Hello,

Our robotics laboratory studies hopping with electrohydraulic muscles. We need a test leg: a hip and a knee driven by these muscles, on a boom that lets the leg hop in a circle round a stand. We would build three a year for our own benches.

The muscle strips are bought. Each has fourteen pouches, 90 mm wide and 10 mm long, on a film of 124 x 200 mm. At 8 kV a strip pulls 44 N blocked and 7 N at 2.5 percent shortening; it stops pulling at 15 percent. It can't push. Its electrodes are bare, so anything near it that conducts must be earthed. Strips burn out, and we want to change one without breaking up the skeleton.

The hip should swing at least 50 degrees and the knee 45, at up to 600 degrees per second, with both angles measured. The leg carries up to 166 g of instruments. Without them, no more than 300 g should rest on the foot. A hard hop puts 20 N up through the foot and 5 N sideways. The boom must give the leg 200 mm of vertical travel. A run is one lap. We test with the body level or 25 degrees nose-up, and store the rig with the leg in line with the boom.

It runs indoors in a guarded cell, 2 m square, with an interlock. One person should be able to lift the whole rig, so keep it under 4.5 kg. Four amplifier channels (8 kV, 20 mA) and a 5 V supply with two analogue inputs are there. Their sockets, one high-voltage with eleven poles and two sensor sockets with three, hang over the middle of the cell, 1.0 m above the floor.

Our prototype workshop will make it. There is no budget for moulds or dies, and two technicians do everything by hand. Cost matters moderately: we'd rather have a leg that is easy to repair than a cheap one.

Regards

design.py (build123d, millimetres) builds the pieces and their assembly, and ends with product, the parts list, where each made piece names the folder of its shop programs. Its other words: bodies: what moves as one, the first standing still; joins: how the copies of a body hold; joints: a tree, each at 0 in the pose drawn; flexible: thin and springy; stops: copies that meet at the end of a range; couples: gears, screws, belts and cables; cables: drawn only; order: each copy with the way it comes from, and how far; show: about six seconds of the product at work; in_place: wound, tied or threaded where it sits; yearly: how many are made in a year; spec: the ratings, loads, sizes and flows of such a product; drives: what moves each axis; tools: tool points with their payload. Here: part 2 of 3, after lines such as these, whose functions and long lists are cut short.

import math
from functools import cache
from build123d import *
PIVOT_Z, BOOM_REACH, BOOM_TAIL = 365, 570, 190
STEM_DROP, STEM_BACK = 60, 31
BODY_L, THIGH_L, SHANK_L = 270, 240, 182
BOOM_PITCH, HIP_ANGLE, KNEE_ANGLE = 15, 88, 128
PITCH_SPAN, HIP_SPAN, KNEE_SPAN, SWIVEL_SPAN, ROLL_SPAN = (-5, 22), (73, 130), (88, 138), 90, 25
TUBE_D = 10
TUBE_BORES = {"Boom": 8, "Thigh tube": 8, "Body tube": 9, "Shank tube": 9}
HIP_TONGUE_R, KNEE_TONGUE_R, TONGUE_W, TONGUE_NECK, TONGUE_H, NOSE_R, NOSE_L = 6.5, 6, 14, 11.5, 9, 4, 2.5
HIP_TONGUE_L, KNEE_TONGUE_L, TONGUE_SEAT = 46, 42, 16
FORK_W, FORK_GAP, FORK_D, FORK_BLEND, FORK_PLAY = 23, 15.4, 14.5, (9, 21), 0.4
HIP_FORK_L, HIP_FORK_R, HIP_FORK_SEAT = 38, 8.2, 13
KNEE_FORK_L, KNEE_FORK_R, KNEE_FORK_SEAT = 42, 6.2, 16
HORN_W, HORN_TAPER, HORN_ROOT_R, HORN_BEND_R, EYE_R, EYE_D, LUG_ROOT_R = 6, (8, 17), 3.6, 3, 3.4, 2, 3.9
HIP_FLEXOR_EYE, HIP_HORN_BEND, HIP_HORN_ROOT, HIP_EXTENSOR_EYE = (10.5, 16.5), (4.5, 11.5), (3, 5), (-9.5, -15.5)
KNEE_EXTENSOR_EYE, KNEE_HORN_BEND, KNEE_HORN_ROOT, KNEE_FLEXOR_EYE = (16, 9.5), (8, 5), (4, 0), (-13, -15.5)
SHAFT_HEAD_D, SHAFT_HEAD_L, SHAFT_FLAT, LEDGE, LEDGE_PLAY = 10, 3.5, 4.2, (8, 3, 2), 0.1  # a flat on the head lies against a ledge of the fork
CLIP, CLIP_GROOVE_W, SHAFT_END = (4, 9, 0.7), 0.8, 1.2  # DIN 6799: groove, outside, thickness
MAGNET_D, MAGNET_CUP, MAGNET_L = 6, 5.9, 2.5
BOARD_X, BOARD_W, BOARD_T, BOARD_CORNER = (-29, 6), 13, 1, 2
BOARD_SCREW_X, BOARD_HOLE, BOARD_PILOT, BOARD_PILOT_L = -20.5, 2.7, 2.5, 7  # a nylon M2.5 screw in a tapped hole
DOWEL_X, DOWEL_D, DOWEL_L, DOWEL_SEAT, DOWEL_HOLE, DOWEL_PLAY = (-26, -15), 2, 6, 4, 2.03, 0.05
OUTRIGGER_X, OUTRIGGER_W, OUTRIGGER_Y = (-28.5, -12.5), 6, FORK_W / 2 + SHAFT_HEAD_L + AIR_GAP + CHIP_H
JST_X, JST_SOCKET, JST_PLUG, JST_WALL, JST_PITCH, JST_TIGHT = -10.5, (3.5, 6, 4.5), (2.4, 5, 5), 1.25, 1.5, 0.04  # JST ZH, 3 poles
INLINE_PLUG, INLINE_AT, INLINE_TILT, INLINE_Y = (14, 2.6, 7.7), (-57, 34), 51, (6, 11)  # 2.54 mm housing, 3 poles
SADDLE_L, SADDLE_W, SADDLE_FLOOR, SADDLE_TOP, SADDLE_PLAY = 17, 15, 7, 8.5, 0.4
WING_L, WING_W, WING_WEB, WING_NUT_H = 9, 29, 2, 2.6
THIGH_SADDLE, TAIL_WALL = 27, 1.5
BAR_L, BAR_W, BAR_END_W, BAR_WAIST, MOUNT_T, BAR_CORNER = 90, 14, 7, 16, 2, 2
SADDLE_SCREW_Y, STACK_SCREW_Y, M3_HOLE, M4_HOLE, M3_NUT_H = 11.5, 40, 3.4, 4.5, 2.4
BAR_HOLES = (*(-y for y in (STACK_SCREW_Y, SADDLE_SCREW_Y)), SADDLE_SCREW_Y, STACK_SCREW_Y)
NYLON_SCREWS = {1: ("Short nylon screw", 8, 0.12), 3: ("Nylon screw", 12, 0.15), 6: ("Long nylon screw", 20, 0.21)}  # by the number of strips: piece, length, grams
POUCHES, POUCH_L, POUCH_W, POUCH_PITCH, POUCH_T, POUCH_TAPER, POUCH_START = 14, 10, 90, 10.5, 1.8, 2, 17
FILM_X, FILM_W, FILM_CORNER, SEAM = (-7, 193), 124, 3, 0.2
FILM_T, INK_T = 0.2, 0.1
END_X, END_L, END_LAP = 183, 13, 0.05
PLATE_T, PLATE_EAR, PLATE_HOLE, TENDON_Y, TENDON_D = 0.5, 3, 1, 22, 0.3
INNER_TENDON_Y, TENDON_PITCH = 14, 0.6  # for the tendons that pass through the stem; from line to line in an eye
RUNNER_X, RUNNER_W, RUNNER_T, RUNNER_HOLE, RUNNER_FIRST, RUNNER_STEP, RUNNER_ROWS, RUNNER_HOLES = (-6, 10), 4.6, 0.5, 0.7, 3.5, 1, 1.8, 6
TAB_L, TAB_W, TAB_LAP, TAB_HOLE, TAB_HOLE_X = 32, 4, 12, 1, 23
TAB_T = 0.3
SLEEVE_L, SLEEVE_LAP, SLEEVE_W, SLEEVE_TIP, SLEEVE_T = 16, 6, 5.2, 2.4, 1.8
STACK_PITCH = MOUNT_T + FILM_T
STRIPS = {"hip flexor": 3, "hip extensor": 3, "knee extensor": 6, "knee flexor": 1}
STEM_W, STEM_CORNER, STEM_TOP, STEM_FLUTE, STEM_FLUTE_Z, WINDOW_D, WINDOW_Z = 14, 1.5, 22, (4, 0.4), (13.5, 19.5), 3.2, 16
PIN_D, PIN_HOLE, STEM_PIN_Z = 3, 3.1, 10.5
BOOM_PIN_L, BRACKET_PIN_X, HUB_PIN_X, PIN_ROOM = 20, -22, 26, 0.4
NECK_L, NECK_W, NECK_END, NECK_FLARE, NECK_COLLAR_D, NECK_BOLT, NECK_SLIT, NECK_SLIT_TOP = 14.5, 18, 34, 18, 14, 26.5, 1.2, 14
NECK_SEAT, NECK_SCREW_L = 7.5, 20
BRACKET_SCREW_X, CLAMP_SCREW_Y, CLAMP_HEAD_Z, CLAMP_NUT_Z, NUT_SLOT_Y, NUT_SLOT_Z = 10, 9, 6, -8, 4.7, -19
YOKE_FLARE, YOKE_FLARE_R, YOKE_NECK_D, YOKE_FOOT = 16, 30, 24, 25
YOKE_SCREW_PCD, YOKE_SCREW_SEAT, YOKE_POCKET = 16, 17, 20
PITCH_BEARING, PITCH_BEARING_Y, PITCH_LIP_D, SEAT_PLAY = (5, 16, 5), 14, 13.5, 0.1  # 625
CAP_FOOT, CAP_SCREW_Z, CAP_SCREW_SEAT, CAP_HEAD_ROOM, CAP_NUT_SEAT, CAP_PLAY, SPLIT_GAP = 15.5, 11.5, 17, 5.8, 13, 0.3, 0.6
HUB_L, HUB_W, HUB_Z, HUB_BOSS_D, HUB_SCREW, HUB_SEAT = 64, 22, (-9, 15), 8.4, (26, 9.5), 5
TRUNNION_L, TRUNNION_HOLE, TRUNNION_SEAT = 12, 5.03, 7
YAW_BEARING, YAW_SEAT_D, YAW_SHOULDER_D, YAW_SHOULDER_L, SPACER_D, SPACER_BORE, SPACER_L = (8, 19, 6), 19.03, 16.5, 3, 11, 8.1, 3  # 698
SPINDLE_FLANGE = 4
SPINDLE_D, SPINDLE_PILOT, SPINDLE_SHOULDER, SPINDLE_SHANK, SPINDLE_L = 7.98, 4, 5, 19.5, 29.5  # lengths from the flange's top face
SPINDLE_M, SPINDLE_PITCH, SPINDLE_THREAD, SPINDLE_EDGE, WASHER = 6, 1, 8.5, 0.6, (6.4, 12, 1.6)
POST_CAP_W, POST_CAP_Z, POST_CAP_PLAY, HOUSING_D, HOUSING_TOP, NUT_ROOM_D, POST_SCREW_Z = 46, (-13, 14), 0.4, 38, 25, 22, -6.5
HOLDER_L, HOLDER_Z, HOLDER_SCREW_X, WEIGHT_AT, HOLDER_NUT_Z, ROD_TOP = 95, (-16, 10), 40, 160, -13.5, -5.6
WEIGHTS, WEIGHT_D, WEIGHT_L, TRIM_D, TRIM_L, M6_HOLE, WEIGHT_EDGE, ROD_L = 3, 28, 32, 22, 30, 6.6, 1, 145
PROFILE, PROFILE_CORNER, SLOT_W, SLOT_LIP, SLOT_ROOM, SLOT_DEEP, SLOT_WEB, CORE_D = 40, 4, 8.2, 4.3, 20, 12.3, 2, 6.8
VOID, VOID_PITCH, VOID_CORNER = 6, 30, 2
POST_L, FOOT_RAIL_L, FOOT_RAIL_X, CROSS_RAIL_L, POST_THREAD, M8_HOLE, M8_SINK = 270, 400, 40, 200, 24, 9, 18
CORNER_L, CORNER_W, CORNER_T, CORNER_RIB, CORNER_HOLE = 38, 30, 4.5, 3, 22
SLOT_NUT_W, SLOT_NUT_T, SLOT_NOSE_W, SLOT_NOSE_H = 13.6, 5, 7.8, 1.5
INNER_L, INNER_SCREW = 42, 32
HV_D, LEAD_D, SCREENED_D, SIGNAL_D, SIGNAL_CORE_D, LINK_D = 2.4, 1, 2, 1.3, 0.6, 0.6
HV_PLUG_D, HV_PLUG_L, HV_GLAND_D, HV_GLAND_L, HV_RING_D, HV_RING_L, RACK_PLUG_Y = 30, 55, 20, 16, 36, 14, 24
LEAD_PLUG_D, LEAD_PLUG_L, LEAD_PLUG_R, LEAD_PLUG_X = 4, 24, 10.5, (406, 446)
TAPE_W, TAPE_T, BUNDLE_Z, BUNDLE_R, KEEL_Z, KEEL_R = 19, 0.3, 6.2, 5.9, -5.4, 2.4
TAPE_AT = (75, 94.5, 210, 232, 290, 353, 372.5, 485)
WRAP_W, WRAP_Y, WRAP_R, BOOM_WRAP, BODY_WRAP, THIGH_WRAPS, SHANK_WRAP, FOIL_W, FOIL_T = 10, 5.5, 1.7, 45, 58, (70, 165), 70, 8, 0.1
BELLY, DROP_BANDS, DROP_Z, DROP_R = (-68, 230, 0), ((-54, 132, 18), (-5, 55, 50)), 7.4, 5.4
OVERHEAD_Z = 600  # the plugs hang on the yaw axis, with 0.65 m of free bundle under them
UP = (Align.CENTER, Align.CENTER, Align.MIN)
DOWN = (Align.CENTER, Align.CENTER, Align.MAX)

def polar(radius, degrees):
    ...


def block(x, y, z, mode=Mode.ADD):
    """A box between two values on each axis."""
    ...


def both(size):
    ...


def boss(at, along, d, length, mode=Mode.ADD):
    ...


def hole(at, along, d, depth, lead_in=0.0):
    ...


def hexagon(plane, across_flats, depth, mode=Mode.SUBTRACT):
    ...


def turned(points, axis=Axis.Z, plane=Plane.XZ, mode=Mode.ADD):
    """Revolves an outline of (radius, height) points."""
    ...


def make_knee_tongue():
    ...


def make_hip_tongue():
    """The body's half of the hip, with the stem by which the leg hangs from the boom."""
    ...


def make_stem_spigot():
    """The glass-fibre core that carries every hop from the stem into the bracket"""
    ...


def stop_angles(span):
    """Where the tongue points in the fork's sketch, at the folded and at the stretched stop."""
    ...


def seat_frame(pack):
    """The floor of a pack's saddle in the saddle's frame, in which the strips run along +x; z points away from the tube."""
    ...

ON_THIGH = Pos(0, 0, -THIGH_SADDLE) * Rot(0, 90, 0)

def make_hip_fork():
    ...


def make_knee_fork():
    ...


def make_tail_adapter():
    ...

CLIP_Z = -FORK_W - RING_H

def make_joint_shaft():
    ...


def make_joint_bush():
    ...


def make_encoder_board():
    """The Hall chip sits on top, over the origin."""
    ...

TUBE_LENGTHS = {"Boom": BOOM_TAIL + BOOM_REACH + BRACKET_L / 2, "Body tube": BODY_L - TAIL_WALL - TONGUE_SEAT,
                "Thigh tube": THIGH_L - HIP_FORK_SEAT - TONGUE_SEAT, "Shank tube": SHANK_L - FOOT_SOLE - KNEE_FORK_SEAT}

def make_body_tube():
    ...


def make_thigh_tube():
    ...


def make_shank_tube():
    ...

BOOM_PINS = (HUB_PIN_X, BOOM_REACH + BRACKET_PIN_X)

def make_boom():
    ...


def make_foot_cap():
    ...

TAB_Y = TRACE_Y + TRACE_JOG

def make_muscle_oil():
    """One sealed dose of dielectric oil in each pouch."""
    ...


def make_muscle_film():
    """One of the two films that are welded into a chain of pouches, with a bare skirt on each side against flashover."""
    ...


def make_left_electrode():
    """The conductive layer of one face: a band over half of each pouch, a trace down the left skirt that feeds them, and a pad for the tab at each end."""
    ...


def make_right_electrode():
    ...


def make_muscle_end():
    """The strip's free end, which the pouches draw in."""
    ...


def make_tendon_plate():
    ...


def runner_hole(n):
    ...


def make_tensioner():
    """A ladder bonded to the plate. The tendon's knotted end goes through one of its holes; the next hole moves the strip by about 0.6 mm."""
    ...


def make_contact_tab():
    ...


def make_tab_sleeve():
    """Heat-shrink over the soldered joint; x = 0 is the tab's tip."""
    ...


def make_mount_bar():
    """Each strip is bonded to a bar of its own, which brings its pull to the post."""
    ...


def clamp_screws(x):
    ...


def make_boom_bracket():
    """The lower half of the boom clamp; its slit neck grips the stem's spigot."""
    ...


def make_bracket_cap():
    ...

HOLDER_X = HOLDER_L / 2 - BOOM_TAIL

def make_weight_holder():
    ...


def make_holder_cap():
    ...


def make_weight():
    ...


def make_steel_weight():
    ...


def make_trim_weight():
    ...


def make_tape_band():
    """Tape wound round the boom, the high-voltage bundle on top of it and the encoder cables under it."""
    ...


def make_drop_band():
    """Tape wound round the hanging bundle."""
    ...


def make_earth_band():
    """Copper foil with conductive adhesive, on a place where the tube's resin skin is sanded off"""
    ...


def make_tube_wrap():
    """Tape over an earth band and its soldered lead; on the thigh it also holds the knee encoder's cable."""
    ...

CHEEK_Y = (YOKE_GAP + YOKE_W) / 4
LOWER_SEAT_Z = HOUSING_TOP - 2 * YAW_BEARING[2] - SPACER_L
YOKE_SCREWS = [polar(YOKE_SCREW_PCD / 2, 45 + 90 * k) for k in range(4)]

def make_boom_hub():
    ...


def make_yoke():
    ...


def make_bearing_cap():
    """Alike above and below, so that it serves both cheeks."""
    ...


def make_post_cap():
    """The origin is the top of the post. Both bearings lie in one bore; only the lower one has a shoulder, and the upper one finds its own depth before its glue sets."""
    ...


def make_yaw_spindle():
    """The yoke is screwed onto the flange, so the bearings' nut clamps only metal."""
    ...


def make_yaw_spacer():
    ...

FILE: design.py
# ---------------------------------------------------------------- stand

def profile_section():
    face, lip, floor = PROFILE / 2, PROFILE / 2 - SLOT_LIP, PROFILE / 2 - SLOT_DEEP
    half = [(face + 1, SLOT_W / 2), (lip, SLOT_W / 2), (lip, SLOT_ROOM / 2), (SLOT_ROOM / 2 + SLOT_WEB, SLOT_ROOM / 2), (floor, floor - SLOT_WEB)]
    with BuildSketch() as section:
        RectangleRounded(PROFILE, PROFILE, PROFILE_CORNER)
        with PolarLocations(0, 4):
            Polygon(*half, *[(x, -y) for x, y in half[::-1]], align=None, mode=Mode.SUBTRACT)
        with GridLocations(VOID_PITCH, VOID_PITCH, 2, 2):
            RectangleRounded(VOID, VOID, VOID_CORNER, mode=Mode.SUBTRACT)
        Circle(CORE_D / 2, mode=Mode.SUBTRACT)
    return section.sketch


def make_post():
    with BuildPart() as part:
        extrude(profile_section(), POST_L)
        hole((0, 0, 0), (0, 0, 1), 8, POST_THREAD)
    return part.part


def make_foot_rail():
    with BuildPart() as part:
        extrude(profile_section(), FOOT_RAIL_L / 2, both=True)
    return part.part


def make_cross_rail():
    with BuildPart() as part:
        extrude(profile_section(), CROSS_RAIL_L / 2, both=True)
        hole((0, PROFILE / 2, 0), (0, -1, 0), M8_HOLE, PROFILE, (M8_SINK - M8_HOLE) / 2)
    return part.part


# ---------------------------------------------------------------- bought parts

def make_corner_bracket():
    with BuildPart() as part:
        with BuildSketch():
            Polygon((0, 0), (CORNER_L, 0), (CORNER_L, CORNER_T), (CORNER_T, CORNER_L), (0, CORNER_L), align=None)
        extrude(amount=CORNER_W / 2, both=True)
        block((CORNER_T, CORNER_L), (CORNER_T, CORNER_L), both(CORNER_W - 2 * CORNER_RIB), Mode.SUBTRACT)
        hole((CORNER_HOLE, 0, 0), (0, 1, 0), M8_HOLE, CORNER_T)
        hole((0, CORNER_HOLE, 0), (1, 0, 0), M8_HOLE, CORNER_T)
    return part.part


def slot_nut(d, length):
    """z = 0 is the profile's face; the slot runs along x."""
    with BuildPart() as part:
        block(both(length), both(SLOT_NUT_W), (-SLOT_LIP - SLOT_NUT_T, -SLOT_LIP))
        if d < SLOT_NOSE_W - 2:
            block(both(length), both(SLOT_NOSE_W), (-SLOT_LIP, SLOT_NOSE_H - SLOT_LIP))
        hole((0, 0, 0), (0, 0, -1), d, SLOT_DEEP)
    return part.part


def make_inner_connector():
    """An angle that lies in the slots of the post (x = 0 is its face) and of the rail (z = 0 is its face)."""
    deep = SLOT_LIP + SLOT_NUT_T
    with BuildPart() as part:
        block((-deep, INNER_L - deep), both(SLOT_NOSE_W), (-deep, -0.5))
        block((-deep, -0.5), both(SLOT_NOSE_W), (-deep, INNER_L - deep))
        block((-deep, INNER_L - deep), both(SLOT_NUT_W), (-deep, -SLOT_LIP))
        block((-deep, -SLOT_LIP), both(SLOT_NUT_W), (0.5, INNER_L - deep))
        hole((INNER_SCREW - deep, 0, 0), (0, 0, -1), 6, deep)
        hole((0, 0, INNER_SCREW - deep), (-1, 0, 0), 6, deep)
    return part.part


def socket_screw(d, length, head_d, head_h, key):
    with BuildPart() as part:
        Cylinder(d / 2, length, align=DOWN)
        Cylinder(head_d / 2, head_h, align=UP)
        chamfer(part.edges().sort_by(Axis.Z)[-1], d / 12)
        hexagon(Plane.XY.offset(head_h), key, -head_h / 2)
    return part.part


def domed_screw(d, length, head_d, head_h, rim, key=None):
    """A button head with a hexagon socket, or a pan head with a cross recess."""
    with BuildPart() as part:
        turned([(0, -length), (d / 2, -length), (d / 2, 0), (head_d / 2, 0), (head_d / 2, rim), (head_d * 0.42, (rim + head_h) / 2 + head_h / 12), (head_d * 0.27, head_h), (0, head_h)])
        if key:
            hexagon(Plane.XY.offset(head_h), key, -head_h * 0.6)
        else:
            with Locations((0, 0, head_h)):
                with PolarLocations(0, 2, angular_range=180):
                    Box(head_d / 2, d / 5, head_h, mode=Mode.SUBTRACT)
    return part.part


def countersunk_screw(d, length, head_d, key):
    with BuildPart() as part:
        turned([(0, -length), (d / 2, -length), (d / 2, (d - head_d) / 2), (head_d / 2, 0), (0, 0)])
        hexagon(Plane.XY, key, -d * 0.4)
    return part.part


def set_screw(d, length):
    with BuildPart() as part:
        Cylinder(d / 2, length, align=DOWN)
        chamfer(part.edges().sort_by(Axis.Z)[0], d / 10)
        hexagon(Plane.XY, d / 2, -d / 2)
    return part.part


def nut(d, across_flats, height):
    with BuildPart() as part:
        hexagon(Plane.XY, across_flats, height, Mode.ADD)
        hole((0, 0, 0), (0, 0, 1), d, height)
    return part.part


def lock_nut(d, across_flats, metal, height):
    """The collar holds the nylon ring."""
    with BuildPart() as part:
        hexagon(Plane.XY, across_flats, metal, Mode.ADD)
        with Locations((0, 0, metal)):
            Cone(0.47 * across_flats, 0.4 * across_flats, height - metal, align=UP)
        hole((0, 0, 0), (0, 0, 1), d, height)
    return part.part


def ring(bore, outside, length):
    with BuildPart() as part:
        Cylinder(outside / 2, length, align=UP)
        hole((0, 0, 0), (0, 0, 1), bore, length)
    return part.part


def pin(d, length, align=UP):
    with BuildPart() as part:
        Cylinder(d / 2, length, align=align)
        chamfer(part.edges().filter_by(GeomType.CIRCLE), d / 20)
    return part.part


def e_clip(groove, outside, thickness):
    with BuildPart() as part:
        add(ring(groove, outside, thickness))
        block((0, outside), both(0.85 * groove), (0, thickness), Mode.SUBTRACT)
    return part.part


def bearing_rings(bore, outside, width):
    land = round(bore + 0.32 * (outside - bore), 1)
    return ring(bore, land, width), ring(land + 0.6, outside, width)


def make_encoder_socket():
    with BuildPart() as part:
        Box(*JST_SOCKET, align=UP)
        with Locations((0, 0, JST_WALL)):
            Box(*JST_PLUG, align=UP, mode=Mode.SUBTRACT)
    return part.part


def make_encoder_plug():
    with BuildPart() as part:
        Box(JST_PLUG[0] + JST_TIGHT, *JST_PLUG[1:], align=UP)
        with Locations((0, 0, JST_PLUG[2])):
            Box(JST_SOCKET[0], JST_SOCKET[1], 1, align=DOWN)
    return part.part


def make_inline_plug():
    """A mated pair of housings, with the windows of their latches."""
    length, thick, wide = INLINE_PLUG
    with BuildPart() as part:
        Box(2 * length, thick, wide)
        with Locations(Plane.XZ.offset(thick / 2)):
            with GridLocations(length, wide / 3, 2, 3):
                Box(3, 1.4, 0.8, mode=Mode.SUBTRACT)
            Box(0.4, wide, 0.6, mode=Mode.SUBTRACT)
    return part.part


def make_lead_plug():
    """A mated single-pole plug and socket, each in its silicone boot; the lead leaves along +x."""
    r, end = LEAD_PLUG_D / 2, LEAD_PLUG_L / 2
    with BuildPart() as part:
        turned([(-end, 0), (-end, 0.7 * r), (2 * r - end, r), (-0.2, r), (0, r - 0.2), (0.2, r), (end - 2 * r, r), (end, 0.4 * r), (end, 0)], Axis.X, Plane.XY)
    return part.part


def make_harness_plug():
    """Gland, shell and coupling ring, with the key that clocks it."""
    with BuildPart() as part:
        boss((0, 0, 0), (0, 0, 1), HV_GLAND_D, HV_GLAND_L)
        boss((0, 0, HV_GLAND_L), (0, 0, 1), HV_PLUG_D, HV_PLUG_L - HV_GLAND_L)
        boss((0, 0, HV_PLUG_L), (0, 0, -1), HV_RING_D, HV_RING_L)
        chamfer(part.edges().filter_by(GeomType.CIRCLE), 1)
        hole((0, 0, HV_PLUG_L), (0, 0, -1), HV_PLUG_D, HV_RING_L / 2)
        block((HV_GLAND_D / 2, HV_PLUG_D / 2 + 1), both(3), (HV_PLUG_L - HV_RING_L, HV_PLUG_L - 1))
    return part.part


# ---------------------------------------------------------------- frames

HEAD = Pos(0, 0, PIVOT_Z)
POST_TOP = Pos(0, 0, PROFILE + POST_L)
BOOM = HEAD * Rot(0, -BOOM_PITCH, 0)
HOLDER = BOOM * Pos(HOLDER_X, 0, 0)
WEIGHT_ROD = BOOM * Pos(-WEIGHT_AT, 0, 0)
BRACKET = BOOM * Pos(BOOM_REACH, 0, 0)
BODY = BRACKET * Pos(STEM_BACK, 0, -STEM_DROP)
TAIL = BODY * Pos(SADDLE_L / 2 - BODY_L, 0, 0)
THIGH = BODY * Rot(0, 90 - HIP_ANGLE, 0)
KNEE = THIGH * Pos(0, 0, -THIGH_L) * Rot(0, 90, 0)
SHANK = THIGH * Pos(0, 0, -THIGH_L) * Rot(0, 180 - KNEE_ANGLE, 0)
TONGUES, FORKS = (BODY, KNEE), (THIGH, SHANK)
TO_X, TO_MINUS_X, TO_Y, TO_MINUS_Y, FLIP = Rot(0, 90, 0), Rot(0, -90, 0), Rot(-90, 0, 0), Rot(90, 0, 0), Rot(180, 0, 0)
BOARDS = [frame * Pos(0, OUTRIGGER_Y + BOARD_T, 0) * TO_MINUS_Y for frame in TONGUES]
JST = [board * Pos(JST_X, 0, 0) * FLIP for board in BOARDS]
INLINE = [BODY * Pos(INLINE_AT[0], y, INLINE_AT[1]) * Rot(0, INLINE_TILT, 0) for y in INLINE_Y]
SHAFTS = [frame * Pos(0, FORK_W / 2, 0) * TO_Y for frame in FORKS]
WRAPS = [BOOM * Pos(BOOM_WRAP, 0, 0) * TO_X, BODY * Pos(-BODY_WRAP, 0, 0) * TO_X, *[THIGH * Pos(0, 0, -z) for z in THIGH_WRAPS], SHANK * Pos(0, 0, -SHANK_WRAP)]
DROP = [HEAD * Pos(x, 0, z) * Rot(0, -lean, 0) for x, z, lean in (BELLY, *DROP_BANDS)]
OVERHEAD = HEAD * Pos(0, 0, OVERHEAD_Z)
RACK_PLUGS = [OVERHEAD * Pos(0, side * RACK_PLUG_Y, HV_PLUG_L - INLINE_PLUG[0]) * TO_X for side in (-1, 1)]
CORNERS = [Pos(PROFILE / 2, y, PROFILE / 2) * Rot(turn, 0, 0) for y, turn in zip(both(CROSS_RAIL_L), (0, 180))]
CORNER_HOLES = [corner * leg for corner in CORNERS for leg in (Pos(CORNER_HOLE, 0, 0) * TO_Y, Pos(0, CORNER_HOLE, 0) * Rot(0, 0, 90) * TO_MINUS_Y)]
INNER = [Rot(0, 0, turn) * Pos(PROFILE / 2, 0, PROFILE) for turn in (90, -90)]
POST_HOLES = [POST_TOP * Rot(0, 0, turn) * Pos(PROFILE / 2, 0, POST_SCREW_Z) * TO_X for turn in (90, -90)]
YAW_SEATS = [POST_TOP * Pos(0, 0, z) for z in (HOUSING_TOP - YAW_BEARING[2], LOWER_SEAT_Z)]
CHEEKS = [HEAD, HEAD * FLIP]
CAP_SCREWS = [cheek * Pos(0, CHEEK_Y, z) for cheek in CHEEKS for z in (-CAP_SCREW_Z, CAP_SCREW_Z)]
HUB_SCREWS = [BOOM * Pos(side * HUB_SCREW[0], 0, HUB_SCREW[1]) for side in (-1, 1)]
CLAMP_SCREWS = [frame * Pos(x, y, 0) for frame, pitch in ((HOLDER, HOLDER_SCREW_X), (BRACKET, BRACKET_SCREW_X)) for x, y in clamp_screws(pitch)]
NECK = BRACKET * Pos(0, 0, -NECK_BOLT)

# Each pack: the link that anchors it, the link that it pulls, that link's frame and the eye in it
PACKS = {"hip flexor": ("body", "thigh", THIGH, HIP_FLEXOR_EYE), "hip extensor": ("body", "thigh", THIGH, HIP_EXTENSOR_EYE),
         "knee extensor": ("thigh", "shank", SHANK, KNEE_EXTENSOR_EYE), "knee flexor": ("thigh", "shank", SHANK, KNEE_FLEXOR_EYE)}
RANGES = {"hip": [end - HIP_ANGLE for end in HIP_SPAN], "knee": [end - KNEE_ANGLE for end in KNEE_SPAN]}
# A strip can only shorten. So its tendon is tied just taut, with the strip relaxed, at the end of the range that draws it out furthest; anywhere else the strip is drawn in, or hangs slack.
TIED_AT = {"hip flexor": RANGES["hip"][0], "hip extensor": RANGES["hip"][1], "knee extensor": RANGES["knee"][0], "knee flexor": RANGES["knee"][1]}
SEATS = {pack: (TAIL if PACKS[pack][0] == "body" else THIGH * ON_THIGH) * seat_frame(pack) for pack in PACKS}
LAYERS = [(pack, k) for pack in PACKS for k in range(STRIPS[pack])]
# A single strip needs only the two screws that go into the saddle.
PACK_SCREWS = [(pack, y) for pack in PACKS for y in BAR_HOLES if STRIPS[pack] > 1 or abs(y) == SADDLE_SCREW_Y]
PLATE_Z = FILM_T / 2 + END_LAP + FILM_T

# Places in the bundle, as (radius, degrees from the top of the boom): eight high-voltage cables and the earth; the two encoder cables lie under the boom
BUNDLE = [(6.25, -34.5), (8.4, -22), (6.25, -11.5), (10.55, -6.7), (10.55, 6.7), (6.25, 11.5), (8.4, 22), (6.25, 34.5), (5.9, 55), (6.05, -170), (6.05, 170)]
EARTH_SLOT = 8
# The plugs between boom and leg stand off the boom in two rings, for the upper and for the lower layer of cables: (x, degrees from the top)
LEAD_PLUGS = [(LEAD_PLUG_X[ring], angle) for ring, angle in ((1, -72), (0, -54), (1, -36), (0, -18), (0, 18), (1, 36), (0, 54), (1, 72), (1, 108))]


def point(frame, x=0.0, y=0.0, z=0.0):
    return (frame * Pos(x, y, z)).position


def way(frame, x, y, z):
    return (point(frame, x, y, z) - frame.position).normalized()


def strip_name(pack, k):
    return f"{pack} strip {k + 1}"


def strip_frame(pack, k):
    return SEATS[pack] * Pos(0, 0, MOUNT_T + FILM_T / 2 + k * STACK_PITCH)


def tab_frame(pack, k, side):
    """The tab of a strip's left (1) or right (-1) trace, at the end that is next to the hip.
    Strips alternate in hand, so that neighbouring faces share a potential: left is live, and the face toward the tube is the return."""
    face = side * (-1) ** k
    end = Pos(FILM_X[1] - TAB_LAP, side * TAB_Y, 0) if PACKS[pack][0] == "body" else Pos(FILM_X[0] + TAB_LAP, side * TAB_Y, 0) * Rot(0, 0, 180)
    return strip_frame(pack, k) * end * Rot(0 if face > 0 else 180, 0, 0) * Pos(0, 0, FILM_T / 2 + INK_T)


def sleeve_frame(pack, side):
    return tab_frame(pack, STRIPS[pack] - 1, side) * Pos(TAB_L, 0, TAB_T / 2)


def plate_hole(pack, k, side, drawn_in=0.0):
    spread = INNER_TENDON_Y if pack == "hip flexor" else TENDON_Y
    return point(strip_frame(pack, k), END_X - drawn_in + END_L + PLATE_EAR / 3, side * spread, PLATE_Z + PLATE_T / 2)


def eye_point(pack, k, y, turn=0):
    """A strip's own place in the horn's eye, with the joint turned from the drawn pose."""
    _, _, link, (x, z) = PACKS[pack]
    dx, dz = polar(TENDON_PITCH, 360 * k / max(STRIPS.values()))
    return point(link * Rot(0, -turn, 0), x + dx, y, z + dz)


def window_point(k, y, end):
    """The rear (-1) or front (1) mouth of the stem's window."""
    return point(BODY, end * STEM_W / 2 - STEM_BACK, math.copysign(TENDON_PITCH, y), WINDOW_Z + (k - 1) * TENDON_PITCH)


def shortening(pack, k, turn=0):
    """How far a strip is drawn in from its relaxed length when its joint is turned from the drawn pose."""
    corner = plate_hole(pack, k, 1)
    eye, tied = (eye_point(pack, k, math.copysign(HORN_W / 2, corner.Y), angle) for angle in (turn, TIED_AT[pack]))
    leg, reach = (tied - corner).length, eye - corner
    if pack == "hip flexor":
        rear, front = (window_point(k, corner.Y, end) for end in (-1, 1))
        leg, reach = (rear - corner).length + (tied - front).length - (eye - front).length, rear - corner
    along = reach.dot(way(SEATS[pack], 1, 0, 0))
    return math.sqrt(leg ** 2 - reach.length ** 2 + along ** 2) - along


def end_frame(pack, k):
    return strip_frame(pack, k) * Pos(END_X - shortening(pack, k), 0, 0)


def tendon_ends(pack, k, side):
    """Where a tendon leaves its plate, and the point that it runs to: the horn's eye, or the stem's window."""
    corner = plate_hole(pack, k, side, shortening(pack, k))
    return corner, window_point(k, corner.Y, -1) if pack == "hip flexor" else eye_point(pack, k, math.copysign(HORN_W / 2 + 1.5, corner.Y))


def runner_frame(pack, k):
    corner, aim = tendon_ends(pack, k, 1)
    normal = way(SEATS[pack], 0, 0, 1)
    along = (aim - corner - normal * normal.dot(aim - corner)).normalized()
    return Location(Plane(corner + normal * PLATE_T / 2, x_dir=along, z_dir=normal))


def nut_frame(pack, y):
    """The inner nuts lie in the saddle's slots, the outer ones under the first bar."""
    return SEATS[pack] * Pos(0, y, -WING_WEB if abs(y) == SADDLE_SCREW_Y else 0) * FLIP * Rot(0, 0, 90)


def screw_frames(strips):
    return [SEATS[pack] * Pos(0, y, strips * STACK_PITCH) for pack, y in PACK_SCREWS if STRIPS[pack] == strips]


def lead_plug_frame(slot):
    x, angle = LEAD_PLUGS[slot]
    z, y = polar(LEAD_PLUG_R, angle)
    return BOOM * Pos(x, y, z)


if __name__ == "__main__":
    film, oil, left_electrode, right_electrode = make_muscle_film(), make_muscle_oil(), make_left_electrode(), make_right_electrode()
    muscle_end, tendon_plate, tensioner, contact_tab, tab_sleeve = make_muscle_end(), make_tendon_plate(), make_tensioner(), make_contact_tab(), make_tab_sleeve()
    mount_bar, foot_rail, corner_bracket, inner_connector = make_mount_bar(), make_foot_rail(), make_corner_bracket(), make_inner_connector()
    shaft, bush, board, socket, plug, inline_plug = make_joint_shaft(), make_joint_bush(), make_encoder_board(), make_encoder_socket(), make_encoder_plug(), make_inline_plug()
    bearing_cap, weight, lead_plug = make_bearing_cap(), make_weight(), make_lead_plug()
    tape_band, drop_band, earth_band, tube_wrap = make_tape_band(), make_drop_band(), make_earth_band(), make_tube_wrap()
    yaw_inner, yaw_outer = bearing_rings(*YAW_BEARING)
    pitch_inner, pitch_outer = bearing_rings(*PITCH_BEARING)
    rail_nut, post_nut = slot_nut(8, 20), slot_nut(4, 12)
    m3_nut, m4_nut, m6_nut = lock_nut(3, 5.5, 2.4, 4), lock_nut(4, 7, 3.2, 5), lock_nut(6, 10, 5.2, 7)
    rail_screw, connector_screw = domed_screw(8, 14, 14, 4.4, 0.7, 5), set_screw(6, 10)
    post_screw, yoke_screw, hub_screw, clamp_screw = (domed_screw(4, length, 7.6, 2.2, 0.4, 2.5) for length in (12, 12, 16, 20))
    cap_screw = socket_screw(3, 35, 5.5, 3, 2.5)
    nylon_screw = {strips: domed_screw(3, length, 5.6, 2.4, 1) for strips, (_, length, _) in NYLON_SCREWS.items()}
    board_screw, nylon_nut = domed_screw(2.5, 6, 5, 2.1, 1), nut(3, 5.5, M3_NUT_H)
    trunnion, boom_pin, board_dowel = pin(PITCH_BEARING[0], TRUNNION_L), pin(PIN_D, BOOM_PIN_L), pin(DOWEL_D, DOWEL_L)
    shaft_clip, magnet = e_clip(*CLIP), pin(MAGNET_D, MAGNET_L)
    stack_end = HOLDER_Z[0] - WEIGHTS * WEIGHT_L - TRIM_L
    assembly = Compound(children=[
        Pos(0, 0, PROFILE / 2) * TO_Y * make_cross_rail(),  # Cross rail-1
        *[Pos(FOOT_RAIL_X, y, PROFILE / 2) * TO_X * foot_rail for y in both(CROSS_RAIL_L + PROFILE)],  # Foot rail
        Pos(0, 0, PROFILE) * make_post(),  # Post-1
        FLIP * countersunk_screw(8, 60, 17.9, 5),  # Post bolt-1
        *[corner * corner_bracket for corner in CORNERS],  # Corner bracket
        *[place * rail_nut for place in CORNER_HOLES],  # Rail nut
        *[place * Pos(0, 0, CORNER_T) * rail_screw for place in CORNER_HOLES],  # Rail screw
        *[place * inner_connector for place in INNER],  # Inner connector
        *[place * leg * Pos(0, 0, 10 - SLOT_DEEP) * connector_screw for place in INNER for leg in
          (Pos(INNER_SCREW - SLOT_LIP - SLOT_NUT_T, 0, 0), Pos(0, 0, INNER_SCREW - SLOT_LIP - SLOT_NUT_T) * TO_X)],  # Connector screw
        POST_TOP * make_post_cap(),  # Post cap-1
        *[place * post_nut for place in POST_HOLES],  # Post nut
        *[place * Pos(0, 0, (POST_CAP_W - PROFILE) / 2) * post_screw for place in POST_HOLES],  # Post screw
        *[seat * yaw_outer for seat in YAW_SEATS],  # Yaw bearing outer
        *[seat * yaw_inner for seat in YAW_SEATS],  # Yaw bearing inner
        YAW_SEATS[1] * Pos(0, 0, YAW_BEARING[2]) * make_yaw_spacer(),  # Yaw spacer-1
        HEAD * Pos(0, 0, -YOKE_FOOT) * make_yaw_spindle(),  # Yaw spindle-1
        YAW_SEATS[1] * FLIP * ring(*WASHER),  # Spindle washer-1
        YAW_SEATS[1] * FLIP * Pos(0, 0, WASHER[2]) * m6_nut,  # Spindle nut-1
        HEAD * make_yoke(),  # Yoke-1
        *[HEAD * Pos(x, y, -YOKE_SCREW_SEAT) * yoke_screw for x, y in YOKE_SCREWS],  # Yoke screw
        *[cheek * bearing_cap for cheek in CHEEKS],  # Bearing cap
        *[place * Pos(-CAP_SCREW_SEAT, 0, 0) * TO_MINUS_X * cap_screw for place in CAP_SCREWS],  # Cap screw
        *[place * Pos(CAP_NUT_SEAT, 0, 0) * TO_X * m3_nut for place in CAP_SCREWS],  # Cap nut
        *[cheek * Pos(0, PITCH_BEARING_Y, 0) * TO_Y * pitch_outer for cheek in CHEEKS],  # Pitch bearing outer
        *[cheek * Pos(0, PITCH_BEARING_Y, 0) * TO_Y * pitch_inner for cheek in CHEEKS],  # Pitch bearing inner
        *[cheek * Pos(0, PITCH_BEARING_Y + PITCH_BEARING[2], 0) * TO_MINUS_Y * trunnion for cheek in CHEEKS],  # Trunnion
        BOOM * make_boom_hub(),  # Boom hub-1
        *[place * Pos(0, -HUB_SEAT, 0) * TO_MINUS_Y * hub_screw for place in HUB_SCREWS],  # Hub screw
        *[place * Pos(0, HUB_SEAT, 0) * TO_Y * Rot(0, 0, 90) * m4_nut for place in HUB_SCREWS],  # Hub nut
        BOOM * Pos(-BOOM_TAIL, 0, 0) * TO_X * make_boom(),  # Boom-1
        *[BOOM * Pos(x, -BOOM_PIN_L / 2, 0) * TO_Y * boom_pin for x in BOOM_PINS],  # Boom pin
        *[BOOM * Pos(x, 0, 0) * tape_band for x in TAPE_AT],  # Tape band
        *[place * drop_band for place in DROP[1:]],  # Drop band

        *[lead_plug_frame(slot) * lead_plug for slot in range(len(LEAD_PLUGS))],  # Lead plug
        HOLDER * make_weight_holder(),  # Weight holder-1
        HOLDER * make_holder_cap(),  # Holder cap-1
        WEIGHT_ROD * Pos(0, 0, ROD_TOP) * pin(6, ROD_L, DOWN),  # Weight rod-1
        *[WEIGHT_ROD * Pos(0, 0, HOLDER_Z[0] - k * WEIGHT_L) * weight for k in range(1, WEIGHTS)],  # Weight
        WEIGHT_ROD * Pos(0, 0, stack_end + TRIM_L) * make_steel_weight(),  # Steel weight-1
        WEIGHT_ROD * Pos(0, 0, stack_end) * make_trim_weight(),  # Trim weight-1
        *[WEIGHT_ROD * seat * Rot(0, 0, 90) * m6_nut for seat in (Pos(0, 0, HOLDER_NUT_Z), Pos(0, 0, stack_end) * FLIP)],  # Rod nut
        BRACKET * make_boom_bracket(),  # Boom bracket-1
        BRACKET * make_bracket_cap(),  # Bracket cap-1
        *[place * Pos(0, 0, CLAMP_HEAD_Z) * clamp_screw for place in CLAMP_SCREWS],  # Clamp screw
        *[place * Pos(0, 0, CLAMP_NUT_Z) * FLIP * Rot(0, 0, 90) * m4_nut for place in CLAMP_SCREWS],  # Clamp nut
        NECK * Pos(0, NECK_SEAT, 0) * TO_Y * socket_screw(3, NECK_SCREW_L, 5.5, 3, 2.5),  # Neck screw-1
        NECK * Pos(0, -NECK_SEAT, 0) * TO_MINUS_Y * m3_nut,  # Neck nut-1
        BODY * make_hip_tongue(),  # Hip tongue-1
        BODY * Pos(-STEM_BACK, 0, 0) * make_stem_spigot(),  # Stem spigot-1
        BODY * Pos(-STEM_BACK, -STEM_W / 2, STEM_PIN_Z) * TO_Y * pin(PIN_D, STEM_W),  # Stem pin-1
        BODY * Pos(-TONGUE_SEAT, 0, 0) * TO_MINUS_X * make_body_tube(),  # Body tube-1
        TAIL * make_tail_adapter(),  # Tail adapter-1
        THIGH * make_hip_fork(),  # Hip fork-1
        THIGH * Pos(0, 0, -HIP_FORK_SEAT) * FLIP * make_thigh_tube(),  # Thigh tube-1
        *[place * earth_band for place in WRAPS],  # Earth band
        *[place * tube_wrap for place in WRAPS],  # Tube wrap
        KNEE * make_knee_tongue(),  # Knee tongue-1
        SHANK * make_knee_fork(),  # Knee fork-1
        SHANK * Pos(0, 0, -KNEE_FORK_SEAT) * FLIP * make_shank_tube(),  # Shank tube-1
        SHANK * Pos(0, 0, -SHANK_L) * make_foot_cap(),  # Foot cap-1
        *[frame * turn * Pos(0, 0, TONGUE_W / 2) * bush for frame in TONGUES for turn in (TO_Y, TO_MINUS_Y)],  # Joint bush
        *[place * shaft for place in SHAFTS],  # Joint shaft
        *[place * Pos(0, 0, CLIP_Z - CLIP[2]) * shaft_clip for place in SHAFTS],  # Shaft clip
        *[place * Pos(0, 0, SHAFT_HEAD_L - MAGNET_L) * magnet for place in SHAFTS],  # Encoder magnet
        *[place * board for place in BOARDS],  # Encoder board
        *[frame * Pos(x, OUTRIGGER_Y - DOWEL_SEAT, 0) * TO_Y * board_dowel for frame in TONGUES for x in DOWEL_X],  # Board dowel
        *[place * Pos(BOARD_SCREW_X, 0, 0) * FLIP * board_screw for place in BOARDS],  # Board screw
        *[place * socket for place in JST],  # Encoder socket
        *[place * Pos(0, 0, JST_WALL) * plug for place in JST],  # Encoder plug
        *[place * inline_plug for place in INLINE + RACK_PLUGS],  # Inline plug
        OVERHEAD * make_harness_plug(),  # Harness plug-1
        *[SEATS[pack] * Pos(0, 0, k * STACK_PITCH) * mount_bar for pack, k in LAYERS],  # Mount bar
        *[place * nylon_screw[1] for place in screw_frames(1)],  # Short nylon screw
        *[place * nylon_screw[3] for place in screw_frames(3)],  # Nylon screw
        *[place * nylon_screw[6] for place in screw_frames(6)],  # Long nylon screw
        *[nut_frame(pack, y) * nylon_nut for pack, y in PACK_SCREWS],  # Nylon nut
        *[strip_frame(*layer) * Rot(turn, 0, 0) * film for layer in LAYERS for turn in (0, 180)],  # Muscle film
        *[strip_frame(*layer) * oil for layer in LAYERS],  # Muscle oil
        *[strip_frame(pack, k) * Rot(turn, 0, 0) * left_electrode for pack, k in LAYERS if k % 2 == 0 for turn in (0, 180)],  # Left electrode
        *[strip_frame(pack, k) * Rot(turn, 0, 0) * right_electrode for pack, k in LAYERS if k % 2 == 1 for turn in (0, 180)],  # Right electrode
        *[end_frame(*layer) * Pos(0, 0, FILM_T / 2 + END_LAP) * muscle_end for layer in LAYERS],  # Muscle end
        *[end_frame(*layer) * Pos(0, 0, PLATE_Z) * tendon_plate for layer in LAYERS],  # Tendon plate
        *[runner_frame(*layer) * tensioner for layer in LAYERS],  # Tensioner
        *[tab_frame(*layer, side) * contact_tab for layer in LAYERS for side in (1, -1)],  # Contact tab
        *[sleeve_frame(pack, side) * tab_sleeve for pack in PACKS for side in (1, -1)],  # Tab sleeve
    ])


# ---------------------------------------------------------------- harness

LINE, LEAD, SIGNAL, WHITE = "#d8d6b0 plastic", "#2f7fd0 plastic", "#b8a830 plastic", "white plastic"


def cable(d, finish, *stations):
    """A station is (body, place) or (body, place, heading); without a heading the cable runs on smoothly."""
    through = []
    for k, (body, place, *heading) in enumerate(stations):
        before, after = stations[max(k - 1, 0)][1], stations[min(k + 1, len(stations) - 1)][1]
        smooth = sum(((b - a).normalized() for a, b in ((before, place), (place, after)) if a is not b), Vector())
        through.append([body, [round(v, 2) for v in place], [round(v, 3) for v in (heading[0] if heading else smooth).normalized()]])
    return {"d": d, "finish": finish, "through": through}


def three_cores(*stations):
    """Supply, ground and angle signal of an encoder, twisted together."""
    centre = [(body, Plane(tuple(place), z_dir=tuple(heading))) for body, place, heading in cable(SIGNAL_D, SIGNAL, *stations)["through"]]
    return [cable(SIGNAL_CORE_D, SIGNAL, *[(body, plane.from_local_coords(polar((SIGNAL_D - SIGNAL_CORE_D) / 2, 120 * n)), plane.z_dir) for body, plane in centre]) for n in range(3)]


def tendon(pack, k):
    """Each strip's own line, a V from its plate through the horn's eye; one end is knotted in the plate, the other in the tensioner."""
    anchor, link, _, _ = PACKS[pack]
    strip, ahead, normal, legs = strip_name(pack, k), way(SEATS[pack], 1, 0, 0), way(SEATS[pack], 0, 0, 1), []
    for side in (1, -1):
        corner, aim = tendon_ends(pack, k, side)
        inward = Vector(0, -math.copysign(1, corner.Y), 0)
        start = point(runner_frame(pack, k), *runner_hole(RUNNER_HOLES // 2), RUNNER_T / 2) if side == 1 else corner
        stations = [(strip, start)]
        # A line that dips toward its eye lies on the film as far as the film's end.
        to_end = (point(strip_frame(pack, k), FILM_X[1] + 1) - start).dot(ahead)
        if to_end > 2 and (aim - start).dot(normal) < 0:
            level = aim - start - normal * normal.dot(aim - start)
            stations.append((strip, start + level * (to_end / level.dot(ahead)), level))
        out = (aim - stations[-1][1]).normalized()
        if pack == "hip flexor":
            through = way(BODY, 1, 0, 0)
            stations += [(anchor, aim - out * 2, out), (anchor, aim + through * 2, through), (anchor, window_point(k, corner.Y, 1), through)]
            aim = eye_point(pack, k, math.copysign(HORN_W / 2 + 1.5, corner.Y))
            out = (aim - stations[-1][1]).normalized()
        legs.append(cable(TENDON_D, LINE, *stations, (link, aim - out * 2, out), (link, aim + inward * 2, inward), (link, eye_point(pack, k, 0), inward)))
    return legs


ALONG_BOOM, LAST_TAPE = way(BOOM, 1, 0, 0), TAPE_AT[-1] + TAPE_W / 2


def on_boom(slot, x):
    z, y = polar(*BUNDLE[slot])
    return "boom", point(BOOM, x, y, z), ALONG_BOOM


def hanging(slot):
    """From the ceiling to the lower drop band. The bundle hangs free on the yaw axis, and its belly gives the length that pitch and twist take."""
    z, y = polar(*BUNDLE[slot])
    # The earth and the encoder cables fill the hollow that the boom takes further on.
    if slot == EARTH_SLOT:
        z, y = TUBE_D / 2 - SCREENED_D - LEAD_D / 2, 0
    elif slot > EARTH_SLOT:
        z = TUBE_D / 2 - SCREENED_D / 2
    lift = z - DROP_Z
    top = point(RACK_PLUGS[y > 0], INLINE_PLUG[0] - 1) if slot > EARTH_SLOT else point(OVERHEAD, lift, y, HV_GLAND_L / 2)
    places = [(DROP[0], 0), *[(band, end * TAPE_W / 2) for band in DROP[1:] for end in (1, -1)]]
    return [("stand", top, Vector(0, 0, -1)), ("stand", point(OVERHEAD, lift, y, -HV_PLUG_L), Vector(0, 0, -1)),
            *[("head", point(frame, lift, y, height), way(frame, 0, 0, -1)) for frame, height in places]]


def from_overhead(slot):
    z, y = polar(*BUNDLE[slot])
    first = TAPE_AT[0] - TAPE_W / 2
    if slot > EARTH_SLOT:
        side = math.copysign(1, y)
        over = [("boom", point(BOOM, HUB_L / 2 + 5, side * 7, 15), way(BOOM, 1, side * 0.2, -1)), ("boom", point(BOOM, first - 13, side * 9, -4), way(BOOM, 1, -side * 0.1, -0.8))]
    else:
        over = [("boom", point(BOOM, HUB_L / 2 + 4 + (z - DROP_Z) / 2, y, 15 + z), way(BOOM, 1, 0, -0.75))]
    return [*hanging(slot), *over, on_boom(slot, first)]


def lead_plug_ends(slot):
    """The stations by which a cable leaves the bundle and enters its plug, and those by which the leg's lead returns under the last tape band."""
    frame, end = lead_plug_frame(slot), LEAD_PLUG_L / 2
    rise = max(TAPE_AT[-2] + TAPE_W / 2, LEAD_PLUGS[slot][0] - LEAD_PLUG_L - 2)
    return ([on_boom(slot, rise), ("boom", point(frame, 1 - end), ALONG_BOOM)],
            [("boom", point(frame, end - 1), ALONG_BOOM), ("boom", point(frame, LEAD_PLUG_X[1] - LEAD_PLUGS[slot][0] + end + 1), ALONG_BOOM), on_boom(slot, LAST_TAPE - TAPE_W), on_boom(slot, LAST_TAPE)])


# The free loop of each blue lead in the body's frame, for the near side; the far side mirrors it. Each has its place in the bundle on both sides.
# A loop is cut for the working position, in which the near tabs lie beyond the bracket, and has slack there for the hip's range and the strips' stroke.
LOOPS = {"knee extensor": ((1, 6), [("boom", (-72, -20, 67)), ("body", (-48, -70, 62)), ("body", (-14, -92, 46))]),
         "knee flexor": ((3, 4), [("boom", (-72, -18, 71)), ("body", (-38, -62, 63)), ("body", (-17, -82, 40))]),
         "hip extensor": ((0, 7), [("boom", (-82, -20, 57)), ("body", (-52, -66, 44)), ("body", (-24, -82, 16)), ("body", (-20, -62, -10))]),
         "hip flexor": ((2, 5), [("boom", (-86, -18, 67)), ("body", (-66, -66, 58)), ("body", (-34, -90, 42)), ("body", (-20, -66, 22))])}


def muscle_wiring(pack, side):
    """The white cable along the boom to its plug, the blue lead from there to the outer tab, and the links from tab to tab."""
    link, sleeve = PACKS[pack][0], sleeve_frame(pack, side)
    far = sleeve.position.Y > 0
    slot, inward = LOOPS[pack][0][far], way(sleeve, -1, 0, 0)
    loop = [(body, point(BODY, x, -y if far else y, z)) for body, (x, y, z) in LOOPS[pack][1]]
    into, out_of = lead_plug_ends(slot)
    runs = [cable(HV_D, WHITE, *from_overhead(slot), *into),
            cable(LEAD_D, LEAD, *out_of, *loop, (link, point(sleeve, SLEEVE_L - SLEEVE_LAP), inward), (link, point(sleeve), inward))]
    tabs = [(link, point(tab_frame(pack, k, side), TAB_HOLE_X, 0, TAB_T / 2)) for k in range(STRIPS[pack])]
    return runs + [cable(LINK_D, "copper", *pair) for pair in zip(tabs, tabs[1:])]


def under_wrap(body, frame, x, radius, *heights):
    """Stations beside a tube, under the lobe of its wrap; the cable runs from the first height toward the last."""
    return [(body, point(frame, x, radius, z), way(frame, 0, 0, heights[-1] - heights[0])) for z in heights]


def encoder_wiring():
    """A screened cable under the boom, with the earthed tube between it and the muscles' cables; from the last tape band on, its three cores."""
    down = way(INLINE[0], 1, 0, 0)
    top, bottom = ([("bracket", point(plug, end * INLINE_PLUG[0]), down) for plug in INLINE] for end in (-1, 1))
    hip, knee = ((body, point(place, 0, 0, JST_WALL + JST_PLUG[2]), Vector(0, -1, 0)) for body, place in zip(("body", "thigh"), JST))
    feeds = [run for slot, end in zip((EARTH_SLOT + 1, EARTH_SLOT + 2), top)
             for run in (cable(SCREENED_D, "black rubber", *from_overhead(slot), on_boom(slot, LAST_TAPE)), *three_cores(on_boom(slot, LAST_TAPE), ("boom", point(BODY, -86, end[1].Y, 54)), end))]
    held = [station for wrap in WRAPS[2:4] for station in under_wrap("thigh", wrap, SIGNAL_D / 2, WRAP_Y + WRAP_R / 4, WRAP_W / 2, -WRAP_W / 2)]
    return feeds + [
        *three_cores(bottom[0], ("body", point(BODY, -42, 16, 16)), ("body", point(BODY, -30, 31, 9)), ("body", point(BODY, -15, 35, 2)), hip),
        *three_cores(bottom[1], ("body", point(BODY, -41, 21, 18)), ("body", point(BODY, -22, 40, 11)), ("thigh", point(THIGH, 0, 38, -8)),
                     ("thigh", point(THIGH, 0, 26, -THIGH_SADDLE)), *held, ("thigh", point(THIGH, 0, 24, 36 - THIGH_L)), ("thigh", point(THIGH, 0, 34, 16 - THIGH_L)), knee)]


def earth_wiring():
    """Carbon conducts: the earth is soldered to a copper band on the boom, on the body tube, twice on the thigh tube and on the shank tube. The wraps take the leads' pull."""
    skin, end = TUBE_D / 2 + FOIL_T + LEAD_D / 2, WRAP_W / 2
    boom, body, upper, lower, shank = WRAPS
    into, out_of = lead_plug_ends(EARTH_SLOT)
    return [cable(LEAD_D, WHITE, *hanging(EARTH_SLOT), ("boom", point(BOOM, HUB_L / 2, 8, 20), way(BOOM, 0.4, 0, -1)), *under_wrap("boom", boom, 0, skin, -end, 0)),
            cable(LEAD_D, WHITE, *under_wrap("boom", boom, 0, skin, 0, end), on_boom(EARTH_SLOT, TAPE_AT[0] - TAPE_W / 2), *into),
            cable(LEAD_D, LEAD, *out_of, ("boom", point(BODY, -88, 14, 58)), ("body", point(BODY, -62, 26, 30)), ("body", point(BODY, -44, 17, 3)), *under_wrap("body", body, -LEAD_D / 2, skin, end, 0)),
            cable(LEAD_D, LEAD, *under_wrap("body", body, LEAD_D / 2, skin, 0, end), ("body", point(BODY, -42, 16, -4)), ("body", point(BODY, -22, 42, -10)),
                  ("thigh", point(THIGH, 0, 38, -THIGH_SADDLE - 6)), *under_wrap("thigh", upper, -LEAD_D / 2, skin, end, 0)),
            cable(LEAD_D, LEAD, *under_wrap("thigh", upper, -LEAD_D / 2, skin, 0, -end), *under_wrap("thigh", lower, -LEAD_D / 2, skin, end, 0)),
            cable(LEAD_D, LEAD, *under_wrap("thigh", lower, -LEAD_D / 2, skin, 0, -end), ("thigh", point(THIGH, -4, 30, 40 - THIGH_L)), ("thigh", point(THIGH, -4, 42, 18 - THIGH_L)),
                  ("shank", point(SHANK, 0, 38, -33)), *under_wrap("shank", shank, 0, skin, end, 0))]


# ---------------------------------------------------------------- product

def copies(piece, *numbers):
    return [f"{piece}-{n}" for n in numbers]


def first(piece, count):
    return copies(piece, *range(1, count + 1))


def layer_numbers(pack):
    return [n for n, layer in enumerate(LAYERS, 1) if layer[0] == pack]


def electrodes(n):
    """The two electrodes of strip n: the outer face's, then the inner face's."""
    hand = LAYERS[n - 1][1] % 2
    m = sum(k % 2 == hand for _, k in LAYERS[:n])
    return copies(("Left electrode", "Right electrode")[hand], 2 * m - 1, 2 * m)


def nylon_fasteners(pack):
    """A pack's screws, and its nuts with their places across the seat."""
    alike = [owner for owner, _ in PACK_SCREWS if STRIPS[owner] == STRIPS[pack]]
    screws = copies(NYLON_SCREWS[STRIPS[pack]][0], *[n for n, owner in enumerate(alike, 1) if owner == pack])
    return screws, [(f"Nylon nut-{n}", y) for n, (owner, y) in enumerate(PACK_SCREWS, 1) if owner == pack]


def fixed_copies(pack):
    p, (screws, nuts) = list(PACKS).index(pack), nylon_fasteners(pack)
    strips = [name for n in layer_numbers(pack) for name in (*copies("Muscle film", 2 * n - 1, 2 * n), f"Muscle oil-{n}", f"Mount bar-{n}", *electrodes(n), *copies("Contact tab", 2 * n - 1, 2 * n))]
    return [*strips, *copies("Tab sleeve", 2 * p + 1, 2 * p + 2), *screws, *[name for name, _ in nuts]]


def put(names, frame=Pos(), along=(0, 0, 1), travel=30):
    return {"put": [names] if isinstance(names, str) else names, "from": [round(v, 5) for v in way(frame, *along)], "travel": travel}


def pack_steps(pack):
    """Each strip gets its bar, plate and tabs on the bench, and is then hooked over the saddle's post. All screws go in from outside."""
    p, seat, (screws, nuts), steps = list(PACKS).index(pack), SEATS[pack], nylon_fasteners(pack), []
    for n in layer_numbers(pack):
        tabs = [put(f"Contact tab-{2 * n - 1 + i}", tab_frame(*LAYERS[n - 1], side), travel=5) for i, side in enumerate((1, -1))]
        faces = [put(name, seat, (0, 0, side), 5) for name, side in zip(electrodes(n), (1, -1))]
        strip = [{"put": [f"Muscle film-{2 * n - 1}", f"Muscle end-{n}"]}, *[put(name, seat, (0, 0, -1), 5) for name in (f"Muscle oil-{n}", f"Muscle film-{2 * n}", f"Mount bar-{n}")],
                 *faces, *[put(name, seat, travel=5) for name in (f"Tendon plate-{n}", f"Tensioner-{n}")], *tabs]
        steps += [{"group": f"strip {n}", "steps": strip}, put(f"@strip {n}", seat, travel=20)]
    return [*steps, *[put(name, seat, (0, y, 0), 8) for name, y in nuts], put(screws, seat, travel=25),
            put(copies("Tab sleeve", 2 * p + 1, 2 * p + 2), sleeve_frame(pack, 1), (1, 0, 0), 10)]


def joint_steps(n):
    """Shaft, clip and encoder of the hip (1) or the knee (2)."""
    return [put(f"Joint shaft-{n}", along=(0, 1, 0), travel=30), put(f"Shaft clip-{n}", SHAFTS[n - 1], (-1, 0, 0), 8), put(f"Encoder magnet-{n}", along=(0, 1, 0), travel=5),
            {"group": f"encoder {n}", "steps": [{"put": [f"Encoder board-{n}"]}, put(f"Encoder socket-{n}", along=(0, 1, 0), travel=5)]},
            put(f"@encoder {n}", along=(0, 1, 0), travel=10), put(f"Board screw-{n}", along=(0, 1, 0), travel=10), put(f"Encoder plug-{n}", along=(0, 1, 0), travel=10)]


def tongue_steps(n):
    return [put(f"Joint bush-{2 * n - 1}", along=(0, 1, 0), travel=6), put(f"Joint bush-{2 * n}", along=(0, -1, 0), travel=6),
            put(copies("Board dowel", 2 * n - 1, 2 * n), along=(0, 1, 0), travel=6)]


def tape_steps(*numbers):
    return [{"put": copies(piece, *numbers), "in_place": "wound"} for piece in ("Earth band", "Tube wrap")]


def onto_tongue(group, frame, span):
    """A fork goes on along the middle of its slot."""
    x, z = polar(-1, sum(stop_angles(span)) / 2)
    return put(group, frame, (x, 0, z), 25)


@cache
def stroke_ratio(pack, k):
    """Mean travel of a strip's free end in mm for each degree, and never so much that the strip would outgrow its relaxed length."""
    low, high = RANGES[pack.split()[0]]
    drawn, turns = shortening(pack, k), range(low, high + 1)
    mean = sum(turn * (drawn - shortening(pack, k, turn)) for turn in turns) / sum(turn ** 2 for turn in turns)
    return round(min(mean, drawn / TIED_AT[pack], key=abs), 3)


def hinge(name, on, moves, frame, axis, **more):
    return {"name": name, "type": "hinge", "on": on, "moves": moves, "at": list(point(frame)), "axis": list(way(frame, *axis)), **more}


# One hop, as (yaw, pitch, hip, knee, seconds): landing, give, crouch, push, take-off, flight
HOP = [(8, -12.5, 18, -14, 0.3), (11, -14.2, 17, -26, 0.1), (14, -16.8, 16, -38, 0.15), (16, -12.2, 5, -18, 0.12), (19, -8.7, -8, 4, 0.1), (32, 0, 17, -20, 0.3)]
HOPS, HOP_YAW, SCREW_OUT = 5, 36, 120 * 360
BLACK = "black plastic"
BLOCKED = 44
MUSCLE = f"Peano-HASEL contracting actuator, {POUCHES} pouches {POUCH_W} x {POUCH_L}, 8 kV, {BLOCKED} N blocked"


def made(piece, material, finish, **more):
    return {piece: {"folder": piece.lower().replace(" ", "_"), "material": material, "finish": finish, **more}}


def tube(name):
    area = math.pi * (TUBE_D ** 2 - TUBE_BORES[name] ** 2) / 4
    return {"bought": f"carbon fibre tube {TUBE_D} x {TUBE_BORES[name]}, {TUBE_LENGTHS[name]:g} long", "material": "carbon fibre", "finish": "#1c1c1e plastic",
            "grams": round(area * TUBE_LENGTHS[name] * 0.00155, 1)}


def female(d, pitch, start, end):
    return {"male": False, "d": d, "pitch": pitch, "from": start, "to": end}


# The leg's joints are PLA; the stand's prints, which screws keep under load, are PETG.
PRINTED = {"PLA": ("Hip tongue", "Hip fork", "Knee tongue", "Knee fork", "Tail adapter"),
           "PETG": ("Boom bracket", "Bracket cap", "Weight holder", "Holder cap", "Boom hub", "Yoke", "Bearing cap", "Post cap")}
SLOT_BACK = -SLOT_LIP - SLOT_NUT_T
BOARD_THREAD = female(BOARD_PILOT, 0.45, [BOARD_SCREW_X, OUTRIGGER_Y, 0], [BOARD_SCREW_X, OUTRIGGER_Y - BOARD_PILOT_L, 0])

product = {
    "name": "Electrohydraulic musculoskeletal robot leg on its boom",
    "yearly": 3,
    "pieces": {
        **{name: entry for material, pieces in PRINTED.items() for piece in pieces for name, entry in made(piece, material, BLACK, **({"threads": [BOARD_THREAD]} if "tongue" in piece else {})).items()},
        **made("Joint shaft", "acetal (POM)", "white plastic"),
        **made("Joint bush", "acetal (POM)", "white plastic"),
        **made("Mount bar", "acrylic", "#ecebe0 plastic"),
        **made("Stem spigot", "FR4", "#d3d8a8 plastic"),
        **made("Tendon plate", "phenolic laminate", "#e3e0bd plastic"),
        **made("Tensioner", "phenolic laminate", "#e3e0bd plastic"),
        **made("Contact tab", "copper", "copper"),
        **made("Encoder board", "FR4", "black plastic"),
        **made("Weight", "aluminium 6061-T6", "aluminium"),
        **made("Steel weight", "stainless steel 303", "stainless steel"),
        **made("Trim weight", "stainless steel 303", "stainless steel"),
        **made("Yaw spindle", "free-cutting steel 11SMnPb30", "blackened steel", threads=[
            {"male": True, "d": SPINDLE_M, "pitch": SPINDLE_PITCH, "from": [0, 0, -SPINDLE_L], "to": [0, 0, SPINDLE_THREAD - SPINDLE_L]},
            *[female(4, 0.7, [x, y, 0], [x, y, -SPINDLE_FLANGE]) for x, y in YOKE_SCREWS]]),
        **made("Yaw spacer", "brass C360", "brass"),
        **made("Post", "aluminium 6063-T6", "aluminium"),
        **made("Cross rail", "aluminium 6063-T6", "aluminium"),
        **made("Foot rail", "aluminium 6063-T6", "aluminium"),
        **{name: tube(name) for name in TUBE_LENGTHS},
        "Muscle film": {"bought": MUSCLE, "material": "PET", "finish": "clear", "grams": 0.55},
        "Muscle oil": {"bought": MUSCLE, "material": "dielectric oil", "finish": "clear", "grams": 9.3},
        "Muscle end": {"bought": MUSCLE, "material": "PET", "finish": "clear", "grams": 0.1},
        "Left electrode": {"bought": MUSCLE, "material": "carbon", "finish": "#2a2a2c plastic", "grams": 0.2},
        "Right electrode": {"bought": MUSCLE, "material": "carbon", "finish": "#2a2a2c plastic", "grams": 0.2},
        "Tab sleeve": {"bought": "heat-shrink sleeve 4.8, 16 long", "material": "rubber", "finish": "black rubber", "grams": 0.1},
        "Tape band": {"bought": "PVC insulating tape 19", "material": "PVC", "finish": BLACK, "grams": 0.4, "flexible": True},
        "Drop band": {"bought": "PVC insulating tape 19", "material": "PVC", "finish": BLACK, "grams": 0.35, "flexible": True},
        "Earth band": {"bought": f"copper foil tape {FOIL_W}, with conductive adhesive", "material": "copper", "finish": "copper", "grams": 0.15, "flexible": True},
        "Tube wrap": {"bought": "PVC insulating tape 10", "material": "PVC", "finish": BLACK, "grams": 0.15, "flexible": True},
        "Foot cap": {"bought": "rubber ferrule for 10 mm tube", "material": "TPE", "finish": "#e4e2df rubber", "grams": 2},
        "Encoder magnet": {"bought": f"neodymium disc magnet {MAGNET_D} x {MAGNET_L}, magnetised across its diameter", "material": "NdFeB", "finish": "nickel", "grams": 0.5},
        "Encoder socket": {"bought": "JST ZH socket B3B-ZR", "material": "PA6", "finish": "white plastic", "grams": 0.1},
        "Encoder plug": {"bought": "JST ZH plug ZHR-3", "material": "PA6", "finish": "white plastic", "grams": 0.05},
        "Inline plug": {"bought": "inline plug and socket, 3 poles at 2.54", "material": "PA6", "finish": BLACK, "grams": 0.8},
        "Lead plug": {"bought": "high-voltage inline plug and socket, 1 pole, 18 kV", "material": "silicone", "finish": "black rubber", "grams": 0.6},
        "Harness plug": {"bought": "high-voltage cable plug, 11 poles, 18 kV", "material": "PA6", "finish": "white plastic", "grams": 45},
        **{name: {"bought": f"nylon pan head screw M3x{length}", "material": "PA6", "finish": "white plastic", "grams": grams,
                  "threads": [{"male": True, "d": 3, "pitch": 0.5, "from": [0, 0, 0], "to": [0, 0, -length]}]}
           for name, length, grams in NYLON_SCREWS.values()},
        "Board screw": {"bought": "nylon pan head screw M2.5x6", "material": "PA6", "finish": "white plastic", "grams": 0.06,
                        "threads": [{"male": True, "d": 2.5, "pitch": 0.45, "from": [0, 0, 0], "to": [0, 0, -6]}]},
        **{name: {"bought": f"glass-fibre rod {d}, {length} long", "material": "FR4", "finish": "#d3d8a8 plastic", "grams": grams}
           for name, d, length, grams in (("Stem pin", PIN_D, STEM_W, 0.19), ("Board dowel", DOWEL_D, DOWEL_L, 0.04))},
        "Nylon nut": {"bought": "nylon nut M3", "material": "PA6", "finish": "white plastic", "grams": 0.05, "threads": [female(3, 0.5, [0, 0, 0], [0, 0, M3_NUT_H])]},
        "Corner bracket": {"bought": "corner bracket 40 x 40, slot 8", "material": "aluminium A380", "finish": "aluminium", "grams": 32},
